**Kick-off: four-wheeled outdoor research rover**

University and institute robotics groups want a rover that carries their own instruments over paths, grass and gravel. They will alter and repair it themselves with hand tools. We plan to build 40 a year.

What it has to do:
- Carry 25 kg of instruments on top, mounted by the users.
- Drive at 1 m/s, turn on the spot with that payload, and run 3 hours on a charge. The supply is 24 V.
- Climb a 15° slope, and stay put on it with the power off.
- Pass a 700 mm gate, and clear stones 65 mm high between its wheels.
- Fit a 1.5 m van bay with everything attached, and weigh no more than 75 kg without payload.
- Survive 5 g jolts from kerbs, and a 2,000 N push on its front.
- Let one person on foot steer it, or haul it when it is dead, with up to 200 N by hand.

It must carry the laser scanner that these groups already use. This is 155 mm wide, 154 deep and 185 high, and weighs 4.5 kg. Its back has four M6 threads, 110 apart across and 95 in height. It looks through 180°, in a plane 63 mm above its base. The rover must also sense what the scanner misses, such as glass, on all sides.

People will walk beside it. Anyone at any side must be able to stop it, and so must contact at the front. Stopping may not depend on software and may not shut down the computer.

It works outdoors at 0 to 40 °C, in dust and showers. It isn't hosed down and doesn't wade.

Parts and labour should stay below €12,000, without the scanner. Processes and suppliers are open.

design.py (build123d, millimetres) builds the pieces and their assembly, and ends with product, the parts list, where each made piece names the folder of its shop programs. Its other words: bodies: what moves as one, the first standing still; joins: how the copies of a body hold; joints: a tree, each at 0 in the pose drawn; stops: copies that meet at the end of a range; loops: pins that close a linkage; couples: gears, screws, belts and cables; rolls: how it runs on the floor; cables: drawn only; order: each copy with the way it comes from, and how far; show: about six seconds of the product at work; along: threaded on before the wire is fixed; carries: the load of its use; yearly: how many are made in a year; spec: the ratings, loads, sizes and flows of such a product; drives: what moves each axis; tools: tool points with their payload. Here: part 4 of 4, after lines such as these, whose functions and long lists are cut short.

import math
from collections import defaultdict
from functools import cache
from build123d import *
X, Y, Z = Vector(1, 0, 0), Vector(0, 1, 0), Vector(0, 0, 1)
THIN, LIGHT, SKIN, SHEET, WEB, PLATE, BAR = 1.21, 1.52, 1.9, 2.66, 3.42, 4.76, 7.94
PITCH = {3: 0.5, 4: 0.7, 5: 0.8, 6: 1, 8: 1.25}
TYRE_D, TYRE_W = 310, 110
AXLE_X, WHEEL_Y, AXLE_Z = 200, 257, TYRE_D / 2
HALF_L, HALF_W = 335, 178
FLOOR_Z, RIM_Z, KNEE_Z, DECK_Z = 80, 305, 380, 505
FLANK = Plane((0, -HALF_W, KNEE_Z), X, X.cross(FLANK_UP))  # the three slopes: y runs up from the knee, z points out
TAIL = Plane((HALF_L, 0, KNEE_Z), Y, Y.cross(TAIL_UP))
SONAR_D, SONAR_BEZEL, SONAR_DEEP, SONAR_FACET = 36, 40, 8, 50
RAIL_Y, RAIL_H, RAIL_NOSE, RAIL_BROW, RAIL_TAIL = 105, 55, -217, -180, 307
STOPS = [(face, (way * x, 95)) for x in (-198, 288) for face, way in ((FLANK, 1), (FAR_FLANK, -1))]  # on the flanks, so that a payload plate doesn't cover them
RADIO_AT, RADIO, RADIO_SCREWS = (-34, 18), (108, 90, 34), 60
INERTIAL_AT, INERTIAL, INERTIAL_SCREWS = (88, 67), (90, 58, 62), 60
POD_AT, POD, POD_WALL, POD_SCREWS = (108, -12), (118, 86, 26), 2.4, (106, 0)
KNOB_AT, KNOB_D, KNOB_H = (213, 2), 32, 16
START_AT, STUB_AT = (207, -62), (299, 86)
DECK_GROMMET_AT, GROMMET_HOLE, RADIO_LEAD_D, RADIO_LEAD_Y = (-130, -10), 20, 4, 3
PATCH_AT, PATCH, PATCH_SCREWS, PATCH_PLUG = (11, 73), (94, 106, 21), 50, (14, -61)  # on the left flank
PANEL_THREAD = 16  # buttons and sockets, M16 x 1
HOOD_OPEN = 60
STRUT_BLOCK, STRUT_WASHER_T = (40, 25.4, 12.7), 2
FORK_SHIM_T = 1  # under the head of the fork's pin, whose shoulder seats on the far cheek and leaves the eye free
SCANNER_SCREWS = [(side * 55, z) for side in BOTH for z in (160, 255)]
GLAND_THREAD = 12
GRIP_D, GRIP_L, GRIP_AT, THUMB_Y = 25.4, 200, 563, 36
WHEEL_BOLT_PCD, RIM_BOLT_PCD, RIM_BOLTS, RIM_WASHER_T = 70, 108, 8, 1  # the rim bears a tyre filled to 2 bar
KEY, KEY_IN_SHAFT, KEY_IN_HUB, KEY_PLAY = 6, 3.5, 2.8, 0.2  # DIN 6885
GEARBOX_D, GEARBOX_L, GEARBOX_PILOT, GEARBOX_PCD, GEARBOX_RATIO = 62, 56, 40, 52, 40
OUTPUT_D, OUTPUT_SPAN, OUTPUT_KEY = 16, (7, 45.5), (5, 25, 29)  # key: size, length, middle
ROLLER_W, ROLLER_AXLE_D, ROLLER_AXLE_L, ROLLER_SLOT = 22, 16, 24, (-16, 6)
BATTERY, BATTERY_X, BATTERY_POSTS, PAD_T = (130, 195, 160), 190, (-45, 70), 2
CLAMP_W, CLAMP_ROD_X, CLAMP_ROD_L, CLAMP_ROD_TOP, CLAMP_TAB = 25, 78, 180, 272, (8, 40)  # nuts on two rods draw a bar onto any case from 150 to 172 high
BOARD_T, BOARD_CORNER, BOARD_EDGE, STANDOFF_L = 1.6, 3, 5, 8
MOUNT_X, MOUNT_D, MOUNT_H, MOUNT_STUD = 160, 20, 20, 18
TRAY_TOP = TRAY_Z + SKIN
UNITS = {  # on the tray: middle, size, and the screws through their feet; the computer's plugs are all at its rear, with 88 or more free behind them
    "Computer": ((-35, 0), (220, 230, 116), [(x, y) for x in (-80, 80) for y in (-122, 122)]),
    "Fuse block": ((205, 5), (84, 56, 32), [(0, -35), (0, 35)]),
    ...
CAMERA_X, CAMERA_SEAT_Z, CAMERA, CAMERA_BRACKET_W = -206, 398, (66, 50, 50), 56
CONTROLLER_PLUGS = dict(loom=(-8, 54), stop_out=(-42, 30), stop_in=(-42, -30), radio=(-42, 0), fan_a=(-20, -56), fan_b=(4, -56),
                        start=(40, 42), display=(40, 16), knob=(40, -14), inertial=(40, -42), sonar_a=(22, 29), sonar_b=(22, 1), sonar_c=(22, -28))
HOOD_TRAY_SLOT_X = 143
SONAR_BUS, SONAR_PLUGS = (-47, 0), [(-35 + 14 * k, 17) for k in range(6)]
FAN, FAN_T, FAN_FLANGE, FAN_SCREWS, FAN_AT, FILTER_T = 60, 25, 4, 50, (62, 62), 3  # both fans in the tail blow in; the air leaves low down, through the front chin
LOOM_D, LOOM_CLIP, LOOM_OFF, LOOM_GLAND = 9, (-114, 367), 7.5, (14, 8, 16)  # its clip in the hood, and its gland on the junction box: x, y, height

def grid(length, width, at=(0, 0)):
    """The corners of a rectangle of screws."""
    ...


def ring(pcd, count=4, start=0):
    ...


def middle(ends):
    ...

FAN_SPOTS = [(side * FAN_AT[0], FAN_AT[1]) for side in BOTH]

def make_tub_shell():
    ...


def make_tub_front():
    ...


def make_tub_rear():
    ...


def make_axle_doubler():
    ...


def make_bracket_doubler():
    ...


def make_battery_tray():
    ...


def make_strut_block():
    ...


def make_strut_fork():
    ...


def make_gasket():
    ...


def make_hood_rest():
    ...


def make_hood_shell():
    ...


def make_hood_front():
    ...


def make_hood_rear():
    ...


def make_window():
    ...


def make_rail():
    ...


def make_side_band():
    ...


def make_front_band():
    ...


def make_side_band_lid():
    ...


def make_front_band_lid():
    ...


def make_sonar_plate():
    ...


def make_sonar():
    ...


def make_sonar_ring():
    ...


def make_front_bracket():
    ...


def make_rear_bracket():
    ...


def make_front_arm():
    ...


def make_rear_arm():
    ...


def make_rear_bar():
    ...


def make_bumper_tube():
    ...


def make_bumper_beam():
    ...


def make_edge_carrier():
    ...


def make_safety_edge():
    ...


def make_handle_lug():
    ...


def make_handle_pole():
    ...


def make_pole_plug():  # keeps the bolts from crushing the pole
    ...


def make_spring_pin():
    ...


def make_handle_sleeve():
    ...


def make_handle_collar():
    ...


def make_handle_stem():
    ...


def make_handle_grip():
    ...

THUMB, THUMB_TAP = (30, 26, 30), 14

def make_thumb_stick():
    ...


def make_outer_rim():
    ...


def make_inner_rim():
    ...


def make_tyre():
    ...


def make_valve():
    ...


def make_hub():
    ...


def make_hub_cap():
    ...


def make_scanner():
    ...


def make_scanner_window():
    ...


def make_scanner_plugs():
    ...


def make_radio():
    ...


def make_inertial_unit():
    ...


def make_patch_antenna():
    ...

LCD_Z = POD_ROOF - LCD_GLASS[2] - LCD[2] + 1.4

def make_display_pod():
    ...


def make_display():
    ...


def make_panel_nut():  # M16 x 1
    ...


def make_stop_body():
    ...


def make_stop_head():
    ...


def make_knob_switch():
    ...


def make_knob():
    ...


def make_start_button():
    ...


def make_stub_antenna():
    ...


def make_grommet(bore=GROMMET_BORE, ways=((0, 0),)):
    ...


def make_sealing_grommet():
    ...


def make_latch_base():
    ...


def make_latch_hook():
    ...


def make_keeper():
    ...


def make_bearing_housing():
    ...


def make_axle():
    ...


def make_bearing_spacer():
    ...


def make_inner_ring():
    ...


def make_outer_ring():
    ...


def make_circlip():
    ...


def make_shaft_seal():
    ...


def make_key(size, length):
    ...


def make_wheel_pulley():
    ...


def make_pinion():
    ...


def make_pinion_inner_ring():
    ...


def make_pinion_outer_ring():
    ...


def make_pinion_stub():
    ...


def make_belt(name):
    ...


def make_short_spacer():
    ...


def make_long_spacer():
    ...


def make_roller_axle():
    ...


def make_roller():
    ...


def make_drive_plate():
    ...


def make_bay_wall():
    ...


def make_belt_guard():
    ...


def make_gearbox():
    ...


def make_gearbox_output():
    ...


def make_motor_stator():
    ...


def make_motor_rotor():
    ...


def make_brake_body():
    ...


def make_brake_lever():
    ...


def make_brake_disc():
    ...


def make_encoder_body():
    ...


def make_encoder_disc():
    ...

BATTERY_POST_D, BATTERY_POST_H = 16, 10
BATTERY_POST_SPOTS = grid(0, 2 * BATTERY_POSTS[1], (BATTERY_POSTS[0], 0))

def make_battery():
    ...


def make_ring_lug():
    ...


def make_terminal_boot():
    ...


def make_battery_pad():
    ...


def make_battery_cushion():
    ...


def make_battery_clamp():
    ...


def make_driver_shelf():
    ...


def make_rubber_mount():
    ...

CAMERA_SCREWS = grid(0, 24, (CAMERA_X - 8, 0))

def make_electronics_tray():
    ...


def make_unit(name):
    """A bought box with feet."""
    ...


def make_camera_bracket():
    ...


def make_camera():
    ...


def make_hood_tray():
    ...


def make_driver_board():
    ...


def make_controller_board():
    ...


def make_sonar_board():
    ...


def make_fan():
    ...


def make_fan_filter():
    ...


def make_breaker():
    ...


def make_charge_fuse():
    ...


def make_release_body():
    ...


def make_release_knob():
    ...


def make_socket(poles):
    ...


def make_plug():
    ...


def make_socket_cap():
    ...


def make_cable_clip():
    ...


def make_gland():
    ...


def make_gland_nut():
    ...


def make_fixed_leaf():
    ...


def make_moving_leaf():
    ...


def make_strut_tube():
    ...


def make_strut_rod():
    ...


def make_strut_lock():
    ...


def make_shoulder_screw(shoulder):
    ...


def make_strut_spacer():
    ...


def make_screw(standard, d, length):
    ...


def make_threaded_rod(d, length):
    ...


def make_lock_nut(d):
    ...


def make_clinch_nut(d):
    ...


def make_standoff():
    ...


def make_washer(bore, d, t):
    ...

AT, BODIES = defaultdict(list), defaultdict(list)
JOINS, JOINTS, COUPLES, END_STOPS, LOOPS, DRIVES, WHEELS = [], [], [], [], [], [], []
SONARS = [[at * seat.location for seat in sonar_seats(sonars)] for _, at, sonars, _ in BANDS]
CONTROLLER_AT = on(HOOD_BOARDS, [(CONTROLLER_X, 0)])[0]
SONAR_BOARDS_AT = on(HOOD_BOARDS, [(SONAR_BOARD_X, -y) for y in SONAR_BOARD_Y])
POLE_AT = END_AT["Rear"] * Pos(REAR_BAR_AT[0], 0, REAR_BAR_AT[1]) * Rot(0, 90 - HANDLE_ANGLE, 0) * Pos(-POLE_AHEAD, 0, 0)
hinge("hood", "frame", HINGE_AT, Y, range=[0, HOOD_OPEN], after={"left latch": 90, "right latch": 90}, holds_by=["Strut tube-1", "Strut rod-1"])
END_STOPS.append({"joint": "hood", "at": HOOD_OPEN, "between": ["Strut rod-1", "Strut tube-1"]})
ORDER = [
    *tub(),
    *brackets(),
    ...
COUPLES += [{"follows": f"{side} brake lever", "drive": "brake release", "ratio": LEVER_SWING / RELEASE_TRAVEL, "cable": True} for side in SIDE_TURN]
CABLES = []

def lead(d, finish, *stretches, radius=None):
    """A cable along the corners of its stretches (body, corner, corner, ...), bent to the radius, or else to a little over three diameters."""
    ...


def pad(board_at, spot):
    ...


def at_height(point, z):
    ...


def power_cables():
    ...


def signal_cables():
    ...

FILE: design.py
def hood_cables():
    plug = {name: pad(CONTROLLER_AT, spot) for name, spot in CONTROLLER_PLUGS.items()}

    def from_plug(start, z, d, finish, *corners):
        lead(d, finish, ("hood", start, at_height(start, z), *corners))

    box_at, box, _ = UNITS["Junction box"]
    gland, (x, y) = Vector(*box_at, TRAY_TOP + box[2]) + Vector(LOOM_GLAND), (HALF_L - SKIN - LOOM_OFF, LOOM_CLIP[0])
    lead(LOOM_D, "black rubber", ("frame", gland, at_height(gland, 368), (270, 105, 354), (310, 105, 324), (310, 60, 324)),
         ("hood", (310, -60, 324), (x, y, 324), (x, y, 398), (170, y, 398), at_height(plug["loom"], 412), plug["loom"]))
    for board_at, name in zip(SONAR_BOARDS_AT, ("sonar_a", "sonar_b", "sonar_c")):
        bus = pad(board_at, SONAR_BUS)
        from_plug(plug[name], 430, 3, "grey rubber", at_height(bus, 430), bus)
    front, left, right, *lone = SONARS
    for board_at, side, seats in zip(SONAR_BOARDS_AT, (-1, 0, 1), (left + lone[0] + lone[2], front, right + lone[1] + lone[3])):
        for k, seat in enumerate(seats):
            start, back, near = pad(board_at, SONAR_PLUGS[k]), (seat * Pos(0, 0, -SONAR_DEEP)).position, (seat * Pos(0, 0, -SONAR_DEEP - 11)).position
            z = 438 - 3 * k
            if not side:
                lane = math.copysign(122 + 3 * k, near.Y - 1)
                way = [(start.X, lane, z - 18), (-235, lane, z - 18), (-278, lane, 376), at_height(near, 376)]
            elif k < len(left):
                way = [(start.X, side * 142, z), (near.X + 30, side * 142, z), at_height(near, z)]
            else:
                way = [(275, near.Y, 400), at_height(near, 385)]
            from_plug(start, z - 18 * (not side), 2.5, "grey rubber", *way, near, back)
    stops = [[(face.location * Pos(*spot, -deep)).position for deep in (50, 30)] for face, spot in STOPS]  # each lead comes straight to the back of its button
    for name, button in zip(("stop_out", "stop_in"), stops):
        from_plug(plug[name], 440, 3, "yellow rubber", (-150, plug[name].Y, 440), *[p - X * 3 for p in button])
    for a, b, u, v in ((0, 2, 3, -3), (2, 3, 3, 3), (3, 1, -3, 3)):
        lead(3, "yellow rubber", ("hood", *[p + X * u for p in reversed(stops[a])], *[p + X * v for p in stops[b]]))
    for name, (x, y), z, lane in (("start", START_AT, DECK_Z - 20, 472), ("knob", KNOB_AT, DECK_Z - 16, 474), ("display", POD_AT, DECK_Z + LCD_Z, 480), ("inertial", INERTIAL_AT, DECK_Z, 480)):
        slot = (HOOD_TRAY_SLOT_X + 2, plug[name].Y)
        from_plug(plug[name], 437, 3, "black rubber", (*slot, 437), (*slot, lane), (x, y, lane), (x, y, z))
    from_plug(Vector(*STUB_AT, DECK_Z - 9), 484, 3, "black rubber", (INERTIAL_AT[0] + 4, INERTIAL_AT[1] + 3, 488), (INERTIAL_AT[0] + 4, INERTIAL_AT[1] + 3, DECK_Z))
    for name, (u, v), lane in zip(("fan_a", "fan_b"), FAN_SPOTS, (406, 410)):
        edge = (TAIL.location * Pos(u + 12, v - FAN / 2, -SKIN - FILTER_T - FAN_FLANGE / 2)).position
        from_plug(plug[name], lane, 2.5, "red rubber", (270, edge.Y, lane), (285, edge.Y, 398), at_height(edge, 398), edge)
    (x, y), (gx, gy), top = RADIO_AT, DECK_GROMMET_AT, DECK_Z + RADIO[2] + 3  # the radio's two leads lie loose on the deck
    lead(RADIO_LEAD_D, "black rubber", ("hood", (x + RADIO[0] / 2, y - 10, top - 17), (x + 70, y - 10, top - 17), (x + 70, y - 24, top + 10), (x + 10, y - 36, top), (x - 48, y + 20, top), (x - 75, y + 50, DECK_Z + 3),
                             (-170, y + 50, DECK_Z + 3), (-178, gy + 20, DECK_Z + 3), (-160, gy + RADIO_LEAD_Y, DECK_Z + 22), (gx, gy + RADIO_LEAD_Y, DECK_Z + 22), (gx, gy + RADIO_LEAD_Y, 470), (-20, 0, 470), (10, 0, 432),
                             at_height(plug["radio"], 432), plug["radio"]))
    elbow = [(FLANK.location * Pos(PATCH_AT[0] + PATCH_PLUG[0], PATCH_AT[1] + PATCH_PLUG[1], -deep)).position for deep in (4, 22)]
    lead(RADIO_LEAD_D, "black rubber", ("hood", (x + 10, y - RADIO[1] / 2, top - 20), (x + 10, y - 62, top - 20), (x + 10, y - 62, top + 10), (x, y + 5, top + 4), (x - 52, y + 5, top + 4), (gx + 20, gy - RADIO_LEAD_Y, DECK_Z + 22),
                             (gx, gy - RADIO_LEAD_Y, DECK_Z + 22), (gx, gy - RADIO_LEAD_Y, 450), (gx, -150, 408), (-20, -152, 400), elbow[1] - X * 20, elbow[1], elbow[0]))


power_cables()
signal_cables()
hood_cables()


# ================================================================ The pieces

AL, T6, POM = "aluminium 5052-H32", "aluminium 6061-T6", "acetal (POM)"
RED, BLACK, ANODISED, BRIGHT, POLISHED = "#9c2018 paint", "black paint", "black anodised", "aluminium", "polished aluminium"
MADE = {
    "Tub shell": (AL, RED),
    "Tub front": (AL, RED),
    "Tub rear": (AL, RED),
    "Axle doubler": (AL, RED),
    "Battery tray": (AL, RED),
    "Bay wall": (AL, RED),
    "Strut block": (T6, RED),
    "Strut fork": (T6, RED),
    "Gasket": ("foam", "black foam"),
    "Hood shell": (AL, RED),
    "Hood front": (AL, RED),
    "Hood rear": (AL, RED),
    "Window": ("PC", "clear grey"),
    "Rail": (T6, ANODISED),
    "Side band": (AL, BLACK),
    "Front band": (AL, BLACK),
    "Side band lid": (AL, BLACK),
    "Front band lid": (AL, BLACK),
    "Sonar plate": (AL, BLACK),
    "Front bracket": (AL, BLACK),
    "Rear bracket": (AL, BLACK),
    "Front arm": (T6, BLACK),
    "Rear arm": (T6, BLACK),
    "Bumper tube": (T6, BLACK),
    "Rear bar": (T6, BLACK),
    "Edge carrier": (T6, BRIGHT),
    "Handle lug": (T6, BLACK),
    "Handle pole": (T6, POLISHED),
    "Pole plug": (T6, BRIGHT),
    "Handle sleeve": (POM, "#e6e2d2 plastic"),
    "Handle collar": (POM, "#e6e2d2 plastic"),
    "Handle stem": (T6, BRIGHT),
    "Handle grip": (T6, ANODISED),
    "Outer rim": (AL, POLISHED),
    "Inner rim": (AL, POLISHED),
    "Hub": (T6, ANODISED),
    "Hub cap": (T6, ANODISED),
    "Bearing housing": (T6, BRIGHT),
    "Axle": ("steel C45", "zinc steel"),
    "Bearing spacer": (T6, BRIGHT),
    "Short spacer": (T6, BRIGHT),
    "Long spacer": (T6, BRIGHT),
    "Drive plate": (AL, BRIGHT),
    "Belt guard": (AL, BRIGHT),
    "Battery pad": ("rubber EPDM", "black rubber"),
    "Battery cushion": ("rubber EPDM", "black rubber"),
    "Battery clamp": (AL, BRIGHT),
    "Driver shelf": (AL, BRIGHT),
    "Electronics tray": (AL, BRIGHT),
    "Camera bracket": (AL, BLACK),
    "Hood tray": (AL, BRIGHT),
    "Display pod": ("ASA", "#4a4a46 plastic"),
    "Driver board": ("FR4", "green"),
    "Controller board": ("FR4", "green"),
    "Sonar board": ("FR4", "green"),
    "Hood rest": ("ABS", "black plastic"),
    "Bumper beam": (T6, BLACK),
    "Pinion stub": (T6, BRIGHT),
    "Bracket doubler": (AL, RED),
}


def bought(name, material, finish, grams, *threads, **more):
    return {"bought": name, "material": material, "finish": finish, "grams": grams} | ({"threads": [t for some in threads for t in some]} if threads else {}) | more


def female(d, spots, start, end, pitch=None):
    return [{"male": False, "d": d, "pitch": pitch or PITCH[d], "from": [*s, start], "to": [*s, end]} for s in spots]


def male(d, pitch, start, end):
    return [{"male": True, "d": d, "pitch": pitch, "from": [0, 0, start], "to": [0, 0, end]}]


CENTRE = [(0, 0)]
GEARMOTOR = "DC servo motor 24 V 290 W, 5000 rpm, with planetary gearbox 40:1, spring brake 1 N m with hand release, thermistor and 500-line encoder"
SCANNER = "laser scanner LMS 200, 180 degrees, 24 V 20 W"
STOP = "latching mushroom stop switch M16 with chrome collar, turn to release, 1 NC, 24 V 3 A, IP65 with its panel seal"
ROLLER = "toothed idler HTD 8M, 22 teeth, 22 wide, on sealed ball bearings, axle tapped M8"
STRUT = "gas spring with eyes 6/15, stroke 150, length 365, 80 N, oil-damped both ways; a pair, one with a locking tube"  # the hood rests shut, rises from about 8 degrees, and is held open with 16 N m
LATCH = "wing-turn hook latch with friction washer, zinc steel, 600 N"
HINGE = "butt hinge 50 x 60, stainless steel"
KNOB = "panel encoder with knob, turn and press, 5 V, IP65 with its panel seal"
RELEASE = "twist-lock pull control for two Bowden cables, travel 6, with 1 NC switch 24 V 3 A, panel thread M16, IP65 with its panel seal"
STEEL, STAINLESS = "mild steel S235", "stainless steel 304"
BOUGHT = {
    "Tyre": bought("knobby pneumatic tyre 4.10/3.50-6 with inner tube, 310 x 110, run at 0.7 bar", "rubber", "#2b2a26 rubber", 1200),
    "Valve": bought("valve stem of an inner tube, for a hole of 8.3", "rubber", "black rubber", 8),
    "Bearing inner ring": {"bought": "BEARING 6204"},
    "Bearing outer ring": {"bought": "BEARING 6204"},
    "Pinion bearing inner ring": {"bought": "BEARING 6001"},
    "Pinion bearing outer ring": {"bought": "BEARING 6001"},
    "Circlip": bought("bore circlip DIN 472 47 x 1.75, groove 49.5 x 1.85", "spring steel", "blackened steel", 6.5, flexible=True),
    "Shaft seal": bought("rotary shaft seal 28 x 47 x 7, type A, nbr", "rubber", "black rubber", 15),
    "Key 6x32": bought("parallel key DIN6885 A 6 x 6 x 32, steel C45", "steel C45", "steel", 8.7),
    "Key 6x20": bought("parallel key DIN6885 A 6 x 6 x 20, steel C45", "steel C45", "steel", 5.3),
    "Key 5x25": bought("parallel key DIN6885 A 5 x 5 x 25, steel C45", "steel C45", "steel", 4.7),
    "Wheel pulley": bought("timing pulley HTD 8M, 44 teeth, 20 mm belt, webbed, bore 20, keyway", T6, BRIGHT, 290),
    "Pinion": bought("double timing pulley HTD 8M, 22 teeth, two 20 mm belts, flanged, bore 16, keyway, seat for a 6001", T6, BRIGHT, 240),
    "Short belt": bought("timing belt HTD 8M, 20 wide, endless, 560 long, 70 teeth", "rubber", "black rubber", 54, flexible=True),
    "Long belt": bought("timing belt HTD 8M, 20 wide, endless, 784 long, 98 teeth", "rubber", "black rubber", 75, flexible=True),
    "Roller axle": bought(ROLLER, STEEL, "steel", 30, female(8, CENTRE, 0, ROLLER_AXLE_L)),
    "Roller": bought(ROLLER, "PA6-GF30", "black plastic", 70),
    "Gearbox": bought(GEARMOTOR, STEEL, "steel", 600, female(5, ring(GEARBOX_PCD, start=45), 0, -12)),

    "Gearbox output": bought(GEARMOTOR, "steel C45", "steel", 300, female(6, CENTRE, OUTPUT_SPAN[1], OUTPUT_SPAN[1] - 16)),
    "Motor stator": bought(GEARMOTOR, STEEL, BLACK, 1100),
    "Motor rotor": bought(GEARMOTOR, STEEL, "copper", 600),
    "Brake body": bought(GEARMOTOR, STEEL, "zinc steel", 270),
    "Brake lever": bought(GEARMOTOR, STEEL, "zinc steel", 6),
    "Brake disc": bought(GEARMOTOR, T6, "dark grey paint", 25),
    "Encoder body": bought(GEARMOTOR, "PA6", "black plastic", 25),
    "Encoder disc": bought(GEARMOTOR, STAINLESS, "steel", 5),
    "Battery": bought("sealed lead-acid battery 12 V 30 Ah, U1 case, M5 posts", "ABS", "#3a3c40 plastic", 9200, female(5, BATTERY_POST_SPOTS, BATTERY[2] + BATTERY_POST_H, BATTERY[2] + BATTERY_POST_H - 12)),
    "Ring lug": bought("crimp ring terminal 6 mm2, M5", "copper", "tin", 4),
    "Terminal boot": bought("insulating boot for a 16 mm battery post with ring terminal", "rubber", "black rubber", 3),
    "Rubber mount": bought("rubber buffer mount 20 x 20 M6, two studs 18 mm", "rubber", "black rubber", 23, male(6, 1, 0, -MOUNT_STUD), male(6, 1, MOUNT_H, MOUNT_H + MOUNT_STUD)),
    "Computer": bought("industrial box computer 12 V 60 W with serial ports, network and frame grabber", T6, "#c9cfb8 paint", 2200),
    "Fuse block": bought("blade fuse block 32 V 60 A, six ways, with negative bus and plug-in terminals", "PBT-GF30", "black plastic", 140),
    "Contactor": bought("two-pole DC contactor 50 A, coil 24 V 4 W", "PBT-GF30", "dark grey plastic", 230),
    "Converter": bought("isolated DC-DC converter 18 to 36 V in, 12 V 100 W and 24 V 30 W out", T6, BRIGHT, 310),
    "Junction box": bought("terminal box, 30 plug-in ways, with cable gland, 30 V 5 A", "ABS", "grey plastic", 75),
    "Camera": bought("colour CCD camera 12 V 3 W with lens", T6, "dark grey paint", 220, female(4, [(x - CAMERA_X, y) for x, y in CAMERA_SCREWS], 0, 10)),
    "Breaker": bought("circuit breaker with sealed toggle and auxiliary contact, 50 A, 32 V DC, panel bush M16, IP67 with its panel seal", "PBT-GF30", "black plastic", 70, male(PANEL_THREAD, 1, 0, 10)),
    "Charge fuse": bought("panel fuse holder M16, IP67, with a fuse 10 A 32 V", "PA6", "black plastic", 12, male(PANEL_THREAD, 1, 0, -14)),
    "Release body": bought(RELEASE, "zinc", "nickel", 45, male(PANEL_THREAD, 1, 0, -14)),
    "Release knob": bought(RELEASE, "PA6", "yellow plastic", 15),
    "Charge socket": bought("keyed panel socket M16, IP68, 3 female contacts, 10 A", "PA6", "black plastic", 8, male(PANEL_THREAD, 1, 0, -14)),
    "Joystick socket": bought("keyed panel socket M16, IP68, 5 female contacts, 5 A", "PA6", "black plastic", 8, male(PANEL_THREAD, 1, 0, -14)),
    "Plug": bought("keyed cable plug for the M16 socket, IP68, 5 pins", "PA6", "black plastic", 12),
    "Socket cap": bought("sealing cap for the M16 socket", "PA6", "black plastic", 2),
    "Cable clip": bought("self-adhesive tie mount 16 x 16 with cable tie", "PA6", "black plastic", 1),
    "Panel nut": bought("panel nut M16 x 1", "brass C360", "nickel", 3, female(PANEL_THREAD, CENTRE, 0, 3, 1)),
    "Gland": bought("cable gland M12 x 1.5, long thread, cable 3 to 6.5 mm, nylon, IP68", "PA6", "black plastic", 4, male(GLAND_THREAD, 1.5, 0, -12)),
    "Gland nut": bought("gland locknut M12 x 1.5, nylon", "PA6", "black plastic", 1, female(GLAND_THREAD, CENTRE, 0, 4, 1.5)),
    "Sealing grommet": bought("sealing grommet for a 20 mm hole, two 4 mm cables, 2 mm panel, IP65", "rubber", "black rubber", 2.4, flexible=True),
    "Grommet": bought("rubber grommet for a 20 mm hole, 20 x 13, 2 mm panel", "rubber", "black rubber", 1.7, flexible=True),
    "Scanner": bought(SCANNER, "aluminium A380", "#5b8fcf paint", 4100, [{"male": False, "d": 6, "pitch": 1, "from": [0, y, z], "to": [12, y, z]} for y, z in SCANNER_SCREWS]),
    "Scanner window": bought(SCANNER, "PC", "black plastic", 300),
    "Scanner plugs": bought(SCANNER, "PA6", "light grey plastic", 100),
    "Sonar": bought("electrostatic sonar transducer 50 kHz, 40 mm bezel", STAINLESS, "#5c5a48 paint", 9),
    "Sonar ring": bought("barbed push-on retaining ring for a 36 mm transducer", "PA6", "black plastic", 1),
    "Stop button": bought(STOP, "zinc", "chrome", 28, male(PANEL_THREAD, 1, 0, -10)),
    "Stop button head": bought(STOP, "PA6", "#8a1a16 plastic", 6),
    "Knob switch": bought(KNOB, "zinc", "nickel", 14, male(PANEL_THREAD, 1, 0, -16)),
    "Knob": bought(KNOB, "ABS", "grey plastic", 12),
    "Start button": bought("vandal-proof push button 16 mm, 24 V 2 A, 2 NO, IP67 with its panel seal", STAINLESS, "steel", 30, male(PANEL_THREAD, 1, 0, -20)),
    "Stub antenna": bought("satellite stub antenna, panel thread M16, IP67 with its panel seal", "ASA", "white plastic", 14, male(PANEL_THREAD, 1, 0, -9)),
    "Radio": bought("radio network bridge 2.4 GHz with rod antenna, 24 V 5 W", "ASA", "#e4e8d8 plastic", 260, female(4, grid(RADIO_SCREWS, 0), 0, 10)),
    "Inertial unit": bought("inertial and satellite navigation unit, 24 V 3 W", T6, "#3c3c36 paint", 420, female(4, grid(INERTIAL_SCREWS, 0), 0, 10)),
    "Patch antenna": bought("patch antenna 2.4 GHz with elbow plug", "ASA", "white plastic", 120, female(4, grid(PATCH_SCREWS, 0), 0, 10)),
    "Display": bought("graphic LCD module 128 x 64, 5 V", "glass", "#55584e plastic", 75),
    "Fan": bought("axial fan 60 x 60 x 25, 24 V 2 W, 38 m3/h", "PBT-GF30", "black plastic", 64),
    "Fan filter": bought("splash-proof filter mat in a plastic frame, for a 60 mm fan", "PA6", "black plastic", 6),
    "Safety edge": bought("pressure-sensitive safety edge, EPDM, 390 long, 1 NC contact chain 24 V 1.5 A", "rubber", "#33332f rubber", 260),
    "Thumb stick": bought("thumb joystick in a handlebar housing, 5 V", "PA6", "#15152a plastic", 40, female(4, CENTRE, -GRIP_D / 2, -GRIP_D / 2 - THUMB_TAP)),
    "Latch base": bought(LATCH, STEEL, "zinc steel", 30),
    "Latch hook": bought(LATCH, STEEL, "zinc steel", 28),
    "Keeper": bought("keeper plate with stud for the hook latch", STEEL, "zinc steel", 13),
    "Fixed leaf": bought(HINGE, STAINLESS, "steel", 34),
    "Moving leaf": bought(HINGE, STAINLESS, "steel", 28),
    "Strut tube": bought(STRUT, STEEL, BLACK, 90),
    "Strut rod": bought(STRUT, "steel C45", "chrome", 47),
    "Strut lock": bought(STRUT, T6, "yellow paint", 24),
    "Shoulder screw 6x12": bought("shoulder screw ISO 7379, shoulder 6, 12 long, M5, 12.9", "alloy steel 42CrMo4", "blackened steel", 6, male(5, 0.8, -12, -21.5)),
    "Shoulder screw 6x30": bought("shoulder screw ISO 7379, shoulder 6, 30 long, M5, 12.9", "alloy steel 42CrMo4", "blackened steel", 10, male(5, 0.8, -30, -39.5)),
    "Strut spacer": bought("spacer sleeve 6.2 x 10 x 6, nylon", "PA6", "white plastic", 0.3),
    "Spring pin": bought("slotted spring pin ISO 8752 4 x 26, heavy duty", STAINLESS, "steel", 1.6),
    "Standoff": {"bought": f"STANDOFF M3x{STANDOFF_L}"},
    "Washer M5": {"bought": "ISO7089 M5"},
    "Washer M6": {"bought": "ISO7089 M6"},
    "Washer M8": {"bought": "ISO7089 M8"},
    "Large washer M8": bought("large washer ISO7093 M8, 24 x 2, zinc steel", STEEL, "zinc steel", 6),
    "Black washer M8": bought("large washer ISO7093 M8, 24 x 2, blackened steel", STEEL, "blackened steel", 6),
    "Thick washer M5": bought("thick washer DIN7349 M5, 15 x 2, zinc steel", STEEL, "zinc steel", 2.4),
    "Shim washer": bought("shim washer DIN988 6 x 12 x 1, stainless steel", STAINLESS, "steel", 0.7),
    "Large washer M6": bought("large washer ISO7093 M6, 18 x 1.6, zinc steel", STEEL, "zinc steel", 3),
}
# Every machine screw that has no lock nut, and the foot of each threaded rod, goes in with medium threadlocker
STANDARDS = {"Button screw": "ISO7380", "Black button screw": "ISO7380", "Cap screw": "ISO4762", "Hexagon bolt": "ISO4017", "Tapping screw": "TAPPING", "Threaded rod": "ROD", "Lock nut": "ISO10511", "Clinch nut": "CLINCH"}
FASTENERS = {
    name: {"bought": f"{STANDARDS[kind]} {size}", "finish": "blackened steel" if kind.startswith("Black") else "zinc steel"}
    for name in AT for kind, _, size in [name.rpartition(" ")] if kind in STANDARDS
}

if __name__ == "__main__":
    assembly = Compound(children=[
        *[at * make_tub_shell() for at in AT["Tub shell"]],  # Tub shell
        *[at * make_tub_front() for at in AT["Tub front"]],  # Tub front
        *[at * make_tub_rear() for at in AT["Tub rear"]],  # Tub rear
        *[at * make_axle_doubler() for at in AT["Axle doubler"]],  # Axle doubler
        *[at * make_bracket_doubler() for at in AT["Bracket doubler"]],  # Bracket doubler
        *[at * make_strut_fork() for at in AT["Strut fork"]],  # Strut fork
        *[at * make_bay_wall() for at in AT["Bay wall"]],  # Bay wall
        *[at * make_battery_tray() for at in AT["Battery tray"]],  # Battery tray
        *[at * make_bearing_housing() for at in AT["Bearing housing"]],  # Bearing housing
        *[at * make_axle() for at in AT["Axle"]],  # Axle
        *[at * make_circlip() for at in AT["Circlip"]],  # Circlip
        *[at * make_inner_ring() for at in AT["Bearing inner ring"]],  # Bearing inner ring
        *[at * make_outer_ring() for at in AT["Bearing outer ring"]],  # Bearing outer ring
        *[at * make_shaft_seal() for at in AT["Shaft seal"]],  # Shaft seal
        *[at * make_bearing_spacer() for at in AT["Bearing spacer"]],  # Bearing spacer
        *[at * make_key(KEY, 32) for at in AT["Key 6x32"]],  # Key 6x32
        *[at * make_key(KEY, 20) for at in AT["Key 6x20"]],  # Key 6x20
        *[at * make_wheel_pulley() for at in AT["Wheel pulley"]],  # Wheel pulley
        *[at * make_front_bracket() for at in AT["Front bracket"]],  # Front bracket
        *[at * make_rear_bracket() for at in AT["Rear bracket"]],  # Rear bracket
        *[at * make_scanner() for at in AT["Scanner"]],  # Scanner
        *[at * make_scanner_window() for at in AT["Scanner window"]],  # Scanner window
        *[at * make_scanner_plugs() for at in AT["Scanner plugs"]],  # Scanner plugs
        *[at * make_gland() for at in AT["Gland"]],  # Gland
        *[at * make_gland_nut() for at in AT["Gland nut"]],  # Gland nut
        *[at * make_breaker() for at in AT["Breaker"]],  # Breaker
        *[at * make_panel_nut() for at in AT["Panel nut"]],  # Panel nut
        *[at * make_socket(5) for at in AT["Joystick socket"]],  # Joystick socket
        *[at * make_socket(3) for at in AT["Charge socket"]],  # Charge socket
        *[at * make_charge_fuse() for at in AT["Charge fuse"]],  # Charge fuse
        *[at * make_release_body() for at in AT["Release body"]],  # Release body
        *[at * make_release_knob() for at in AT["Release knob"]],  # Release knob
        *[at * make_drive_plate() for at in AT["Drive plate"]],  # Drive plate
        *[at * make_gearbox_output() for at in AT["Gearbox output"]],  # Gearbox output
        *[at * make_motor_rotor() for at in AT["Motor rotor"]],  # Motor rotor
        *[at * make_motor_stator() for at in AT["Motor stator"]],  # Motor stator
        *[at * make_gearbox() for at in AT["Gearbox"]],  # Gearbox
        *[at * make_brake_body() for at in AT["Brake body"]],  # Brake body
        *[at * make_brake_lever() for at in AT["Brake lever"]],  # Brake lever
        *[at * make_encoder_body() for at in AT["Encoder body"]],  # Encoder body
        *[at * make_brake_disc() for at in AT["Brake disc"]],  # Brake disc
        *[at * make_encoder_disc() for at in AT["Encoder disc"]],  # Encoder disc
        *[at * make_pinion() for at in AT["Pinion"]],  # Pinion
        *[at * make_pinion_inner_ring() for at in AT["Pinion bearing inner ring"]],  # Pinion bearing inner ring
        *[at * make_pinion_outer_ring() for at in AT["Pinion bearing outer ring"]],  # Pinion bearing outer ring
        *[at * make_pinion_stub() for at in AT["Pinion stub"]],  # Pinion stub
        *[at * make_rubber_mount() for at in AT["Rubber mount"]],  # Rubber mount
        *[at * make_key(*OUTPUT_KEY[:2]) for at in AT["Key 5x25"]],  # Key 5x25
        *[at * make_roller_axle() for at in AT["Roller axle"]],  # Roller axle
        *[at * make_roller() for at in AT["Roller"]],  # Roller
        *[at * make_short_spacer() for at in AT["Short spacer"]],  # Short spacer
        *[at * make_long_spacer() for at in AT["Long spacer"]],  # Long spacer
        *[at * make_belt("Short") for at in AT["Short belt"]],  # Short belt
        *[at * make_belt("Long") for at in AT["Long belt"]],  # Long belt
        *[at * make_belt_guard() for at in AT["Belt guard"]],  # Belt guard
        *[at * make_driver_shelf() for at in AT["Driver shelf"]],  # Driver shelf
        *[at * make_standoff() for at in AT["Standoff"]],  # Standoff
        *[at * make_driver_board() for at in AT["Driver board"]],  # Driver board
        *[at * make_battery_clamp() for at in AT["Battery clamp"]],  # Battery clamp
        *[at * make_battery_cushion() for at in AT["Battery cushion"]],  # Battery cushion
        *[at * make_battery_pad() for at in AT["Battery pad"]],  # Battery pad
        *[at * make_battery() for at in AT["Battery"]],  # Battery
        *[at * make_ring_lug() for at in AT["Ring lug"]],  # Ring lug
        *[at * make_terminal_boot() for at in AT["Terminal boot"]],  # Terminal boot
        *[at * make_electronics_tray() for at in AT["Electronics tray"]],  # Electronics tray
        *[at * make_grommet() for at in AT["Grommet"]],  # Grommet
        *[at * make_camera_bracket() for at in AT["Camera bracket"]],  # Camera bracket
        *[at * make_camera() for at in AT["Camera"]],  # Camera
        *[at * make_unit("Computer") for at in AT["Computer"]],  # Computer
        *[at * make_unit("Fuse block") for at in AT["Fuse block"]],  # Fuse block
        *[at * make_unit("Contactor") for at in AT["Contactor"]],  # Contactor
        *[at * make_unit("Converter") for at in AT["Converter"]],  # Converter
        *[at * make_unit("Junction box") for at in AT["Junction box"]],  # Junction box
        *[at * make_hood_shell() for at in AT["Hood shell"]],  # Hood shell
        *[at * make_hood_front() for at in AT["Hood front"]],  # Hood front
        *[at * make_hood_rear() for at in AT["Hood rear"]],  # Hood rear
        *[at * make_strut_block() for at in AT["Strut block"]],  # Strut block
        *[at * make_window() for at in AT["Window"]],  # Window
        *[at * make_front_band() for at in AT["Front band"]],  # Front band
        *[at * make_front_band_lid() for at in AT["Front band lid"]],  # Front band lid
        *[at * make_sonar() for at in AT["Sonar"]],  # Sonar
        *[at * make_sonar_ring() for at in AT["Sonar ring"]],  # Sonar ring
        *[at * make_side_band() for at in AT["Side band"]],  # Side band
        *[at * make_side_band_lid() for at in AT["Side band lid"]],  # Side band lid
        *[at * make_sonar_plate() for at in AT["Sonar plate"]],  # Sonar plate
        *[at * make_stop_body() for at in AT["Stop button"]],  # Stop button
        *[at * make_stop_head() for at in AT["Stop button head"]],  # Stop button head
        *[at * make_display_pod() for at in AT["Display pod"]],  # Display pod
        *[at * make_display() for at in AT["Display"]],  # Display
        *[at * make_knob_switch() for at in AT["Knob switch"]],  # Knob switch
        *[at * make_knob() for at in AT["Knob"]],  # Knob
        *[at * make_start_button() for at in AT["Start button"]],  # Start button
        *[at * make_stub_antenna() for at in AT["Stub antenna"]],  # Stub antenna
        *[at * make_sealing_grommet() for at in AT["Sealing grommet"]],  # Sealing grommet
        *[at * make_radio() for at in AT["Radio"]],  # Radio
        *[at * make_inertial_unit() for at in AT["Inertial unit"]],  # Inertial unit
        *[at * make_patch_antenna() for at in AT["Patch antenna"]],  # Patch antenna
        *[at * make_fan_filter() for at in AT["Fan filter"]],  # Fan filter
        *[at * make_fan() for at in AT["Fan"]],  # Fan
        *[at * make_cable_clip() for at in AT["Cable clip"]],  # Cable clip
        *[at * make_hood_tray() for at in AT["Hood tray"]],  # Hood tray
        *[at * make_controller_board() for at in AT["Controller board"]],  # Controller board
        *[at * make_sonar_board() for at in AT["Sonar board"]],  # Sonar board
        *[at * make_rail() for at in AT["Rail"]],  # Rail
        *[at * make_keeper() for at in AT["Keeper"]],  # Keeper
        *[at * make_strut_tube() for at in AT["Strut tube"]],  # Strut tube
        *[at * make_strut_rod() for at in AT["Strut rod"]],  # Strut rod
        *[at * make_strut_lock() for at in AT["Strut lock"]],  # Strut lock
        *[at * make_strut_spacer() for at in AT["Strut spacer"]],  # Strut spacer
        *[at * make_gasket() for at in AT["Gasket"]],  # Gasket
        *[at * make_hood_rest() for at in AT["Hood rest"]],  # Hood rest
        *[at * make_fixed_leaf() for at in AT["Fixed leaf"]],  # Fixed leaf
        *[at * make_moving_leaf() for at in AT["Moving leaf"]],  # Moving leaf
        *[at * make_latch_base() for at in AT["Latch base"]],  # Latch base
        *[at * make_latch_hook() for at in AT["Latch hook"]],  # Latch hook
        *[at * make_front_arm() for at in AT["Front arm"]],  # Front arm
        *[at * make_bumper_tube() for at in AT["Bumper tube"]],  # Bumper tube
        *[at * make_bumper_beam() for at in AT["Bumper beam"]],  # Bumper beam
        *[at * make_edge_carrier() for at in AT["Edge carrier"]],  # Edge carrier
        *[at * make_safety_edge() for at in AT["Safety edge"]],  # Safety edge
        *[at * make_rear_bar() for at in AT["Rear bar"]],  # Rear bar
        *[at * make_handle_lug() for at in AT["Handle lug"]],  # Handle lug
        *[at * make_rear_arm() for at in AT["Rear arm"]],  # Rear arm
        *[at * make_handle_pole() for at in AT["Handle pole"]],  # Handle pole
        *[at * make_handle_grip() for at in AT["Handle grip"]],  # Handle grip
        *[at * make_pole_plug() for at in AT["Pole plug"]],  # Pole plug
        *[at * make_handle_stem() for at in AT["Handle stem"]],  # Handle stem
        *[at * make_handle_sleeve() for at in AT["Handle sleeve"]],  # Handle sleeve
        *[at * make_handle_collar() for at in AT["Handle collar"]],  # Handle collar
        *[at * make_spring_pin() for at in AT["Spring pin"]],  # Spring pin
        *[at * make_thumb_stick() for at in AT["Thumb stick"]],  # Thumb stick
        *[at * make_plug() for at in AT["Plug"]],  # Plug
        *[at * make_socket_cap() for at in AT["Socket cap"]],  # Socket cap
        *[at * make_outer_rim() for at in AT["Outer rim"]],  # Outer rim
        *[at * make_inner_rim() for at in AT["Inner rim"]],  # Inner rim
        *[at * make_tyre() for at in AT["Tyre"]],  # Tyre
        *[at * make_valve() for at in AT["Valve"]],  # Valve
        *[at * make_hub() for at in AT["Hub"]],  # Hub
        *[at * make_hub_cap() for at in AT["Hub cap"]],  # Hub cap
        *[at * make_screw("ISO7380", 6, 12) for at in AT["Black button screw M6x12"]],  # Black button screw M6x12
        *[at * make_screw("ISO7380", 8, 20) for at in AT["Black button screw M8x20"]],  # Black button screw M8x20
        *[at * make_screw("ISO7380", 8, 25) for at in AT["Black button screw M8x25"]],  # Black button screw M8x25
        *[at * make_washer(8.4, 24, 2) for at in AT["Black washer M8"]],  # Black washer M8
        *[at * make_screw("ISO7380", 3, 6) for at in AT["Button screw M3x6"]],  # Button screw M3x6
        *[at * make_screw("ISO7380", 4, 10) for at in AT["Button screw M4x10"]],  # Button screw M4x10
        *[at * make_screw("ISO7380", 4, 12) for at in AT["Button screw M4x12"]],  # Button screw M4x12
        *[at * make_screw("ISO7380", 4, 16) for at in AT["Button screw M4x16"]],  # Button screw M4x16
        *[at * make_screw("ISO7380", 4, 6) for at in AT["Button screw M4x6"]],  # Button screw M4x6
        *[at * make_screw("ISO7380", 4, 8) for at in AT["Button screw M4x8"]],  # Button screw M4x8
        *[at * make_screw("ISO7380", 5, 10) for at in AT["Button screw M5x10"]],  # Button screw M5x10
        *[at * make_screw("ISO7380", 5, 12) for at in AT["Button screw M5x12"]],  # Button screw M5x12
        *[at * make_screw("ISO7380", 5, 16) for at in AT["Button screw M5x16"]],  # Button screw M5x16
        *[at * make_screw("ISO7380", 5, 8) for at in AT["Button screw M5x8"]],  # Button screw M5x8
        *[at * make_screw("ISO7380", 6, 12) for at in AT["Button screw M6x12"]],  # Button screw M6x12
        *[at * make_screw("ISO7380", 8, 20) for at in AT["Button screw M8x20"]],  # Button screw M8x20
        *[at * make_screw("ISO4762", 4, 30) for at in AT["Cap screw M4x30"]],  # Cap screw M4x30
        *[at * make_screw("ISO4762", 6, 16) for at in AT["Cap screw M6x16"]],  # Cap screw M6x16
        *[at * make_screw("ISO4762", 6, 20) for at in AT["Cap screw M6x20"]],  # Cap screw M6x20
        *[at * make_screw("ISO4762", 6, 40) for at in AT["Cap screw M6x40"]],  # Cap screw M6x40
        *[at * make_screw("ISO4762", 8, 25) for at in AT["Cap screw M8x25"]],  # Cap screw M8x25
        *[at * make_screw("ISO4762", 8, 50) for at in AT["Cap screw M8x50"]],  # Cap screw M8x50
        *[at * make_clinch_nut(4) for at in AT["Clinch nut M4"]],  # Clinch nut M4
        *[at * make_clinch_nut(5) for at in AT["Clinch nut M5"]],  # Clinch nut M5
        *[at * make_clinch_nut(6) for at in AT["Clinch nut M6"]],  # Clinch nut M6
        *[at * make_screw("ISO4017", 8, 16) for at in AT["Hexagon bolt M8x16"]],  # Hexagon bolt M8x16
        *[at * make_screw("ISO4017", 8, 20) for at in AT["Hexagon bolt M8x20"]],  # Hexagon bolt M8x20
        *[at * make_washer(6.4, 18, 1.6) for at in AT["Large washer M6"]],  # Large washer M6
        *[at * make_washer(8.4, 24, 2) for at in AT["Large washer M8"]],  # Large washer M8
        *[at * make_lock_nut(4) for at in AT["Lock nut M4"]],  # Lock nut M4
        *[at * make_lock_nut(5) for at in AT["Lock nut M5"]],  # Lock nut M5
        *[at * make_lock_nut(6) for at in AT["Lock nut M6"]],  # Lock nut M6
        *[at * make_lock_nut(8) for at in AT["Lock nut M8"]],  # Lock nut M8
        *[at * make_washer(6.1, 12, FORK_SHIM_T) for at in AT["Shim washer"]],  # Shim washer
        *[at * make_shoulder_screw(12) for at in AT["Shoulder screw 6x12"]],  # Shoulder screw 6x12
        *[at * make_shoulder_screw(30) for at in AT["Shoulder screw 6x30"]],  # Shoulder screw 6x30
        *[at * make_screw("TAPPING", 2.2, 6.5) for at in AT["Tapping screw 2.2x6.5"]],  # Tapping screw 2.2x6.5
        *[at * make_screw("TAPPING", 2.9, 9.5) for at in AT["Tapping screw 2.9x9.5"]],  # Tapping screw 2.9x9.5
        *[at * make_washer(5.3, 15, STRUT_WASHER_T) for at in AT["Thick washer M5"]],  # Thick washer M5
        *[at * make_threaded_rod(5, CLAMP_ROD_L) for at in AT["Threaded rod M5x180"]],  # Threaded rod M5x180
        *[at * make_washer(5.3, 10, RIM_WASHER_T) for at in AT["Washer M5"]],  # Washer M5
        *[at * make_washer(6.4, 12, 1.6) for at in AT["Washer M6"]],  # Washer M6
        *[at * make_washer(8.4, 16, 1.6) for at in AT["Washer M8"]],  # Washer M8
    ])

product = {
    "name": "Four-wheeled outdoor research rover",
    "yearly": 40,
    "pieces": {name: {"folder": name.lower().replace(" ", "_"), "material": material, "finish": finish} for name, (material, finish) in MADE.items()} | BOUGHT | FASTENERS,
    "bodies": dict(BODIES),
    "joins": JOINS,
    "joints": JOINTS,
    "stops": END_STOPS,
    "loops": LOOPS,
    "couples": COUPLES,
    "drives": DRIVES,
    "rolls": {"along": [-1, 0, 0], "wheels": WHEELS},
    "tools": [{"on": "Rail-1", "at": [middle((RAIL_NOSE, RAIL_TAIL)), 0, DECK_Z + RAIL_H], "payload_kg": 25}],
    "carries": [{"on": ["Rail-1", "Rail-2"], "newtons": 250}],
    "cables": CABLES,
    "order": ORDER,
    "show": [
        {"move": {"roll": 1000}, "seconds": 2},
        {"move": {"roll": 0}, "seconds": 1.5},
        {"move": {"left latch": 90, "right latch": 90}, "seconds": 0.5},
        {"move": {"hood": HOOD_OPEN}, "seconds": 1},
        {"move": {"hood": 0}, "seconds": 1},
        {"move": {"left latch": 0, "right latch": 0}, "seconds": 0.5},
    ],
    "spec": {
        "grams": 56500,
        "size": [None, 2 * WHEEL_Y + TYRE_W, None],
        "volts": 24,
        "run_hours": 3,
        "loads": [{"on": "Handle grip-1", "newtons": 200, "way": Plane(POLE_AT).x_dir}, {"on": "Edge carrier-1", "newtons": 2000, "way": X}],
    },
}
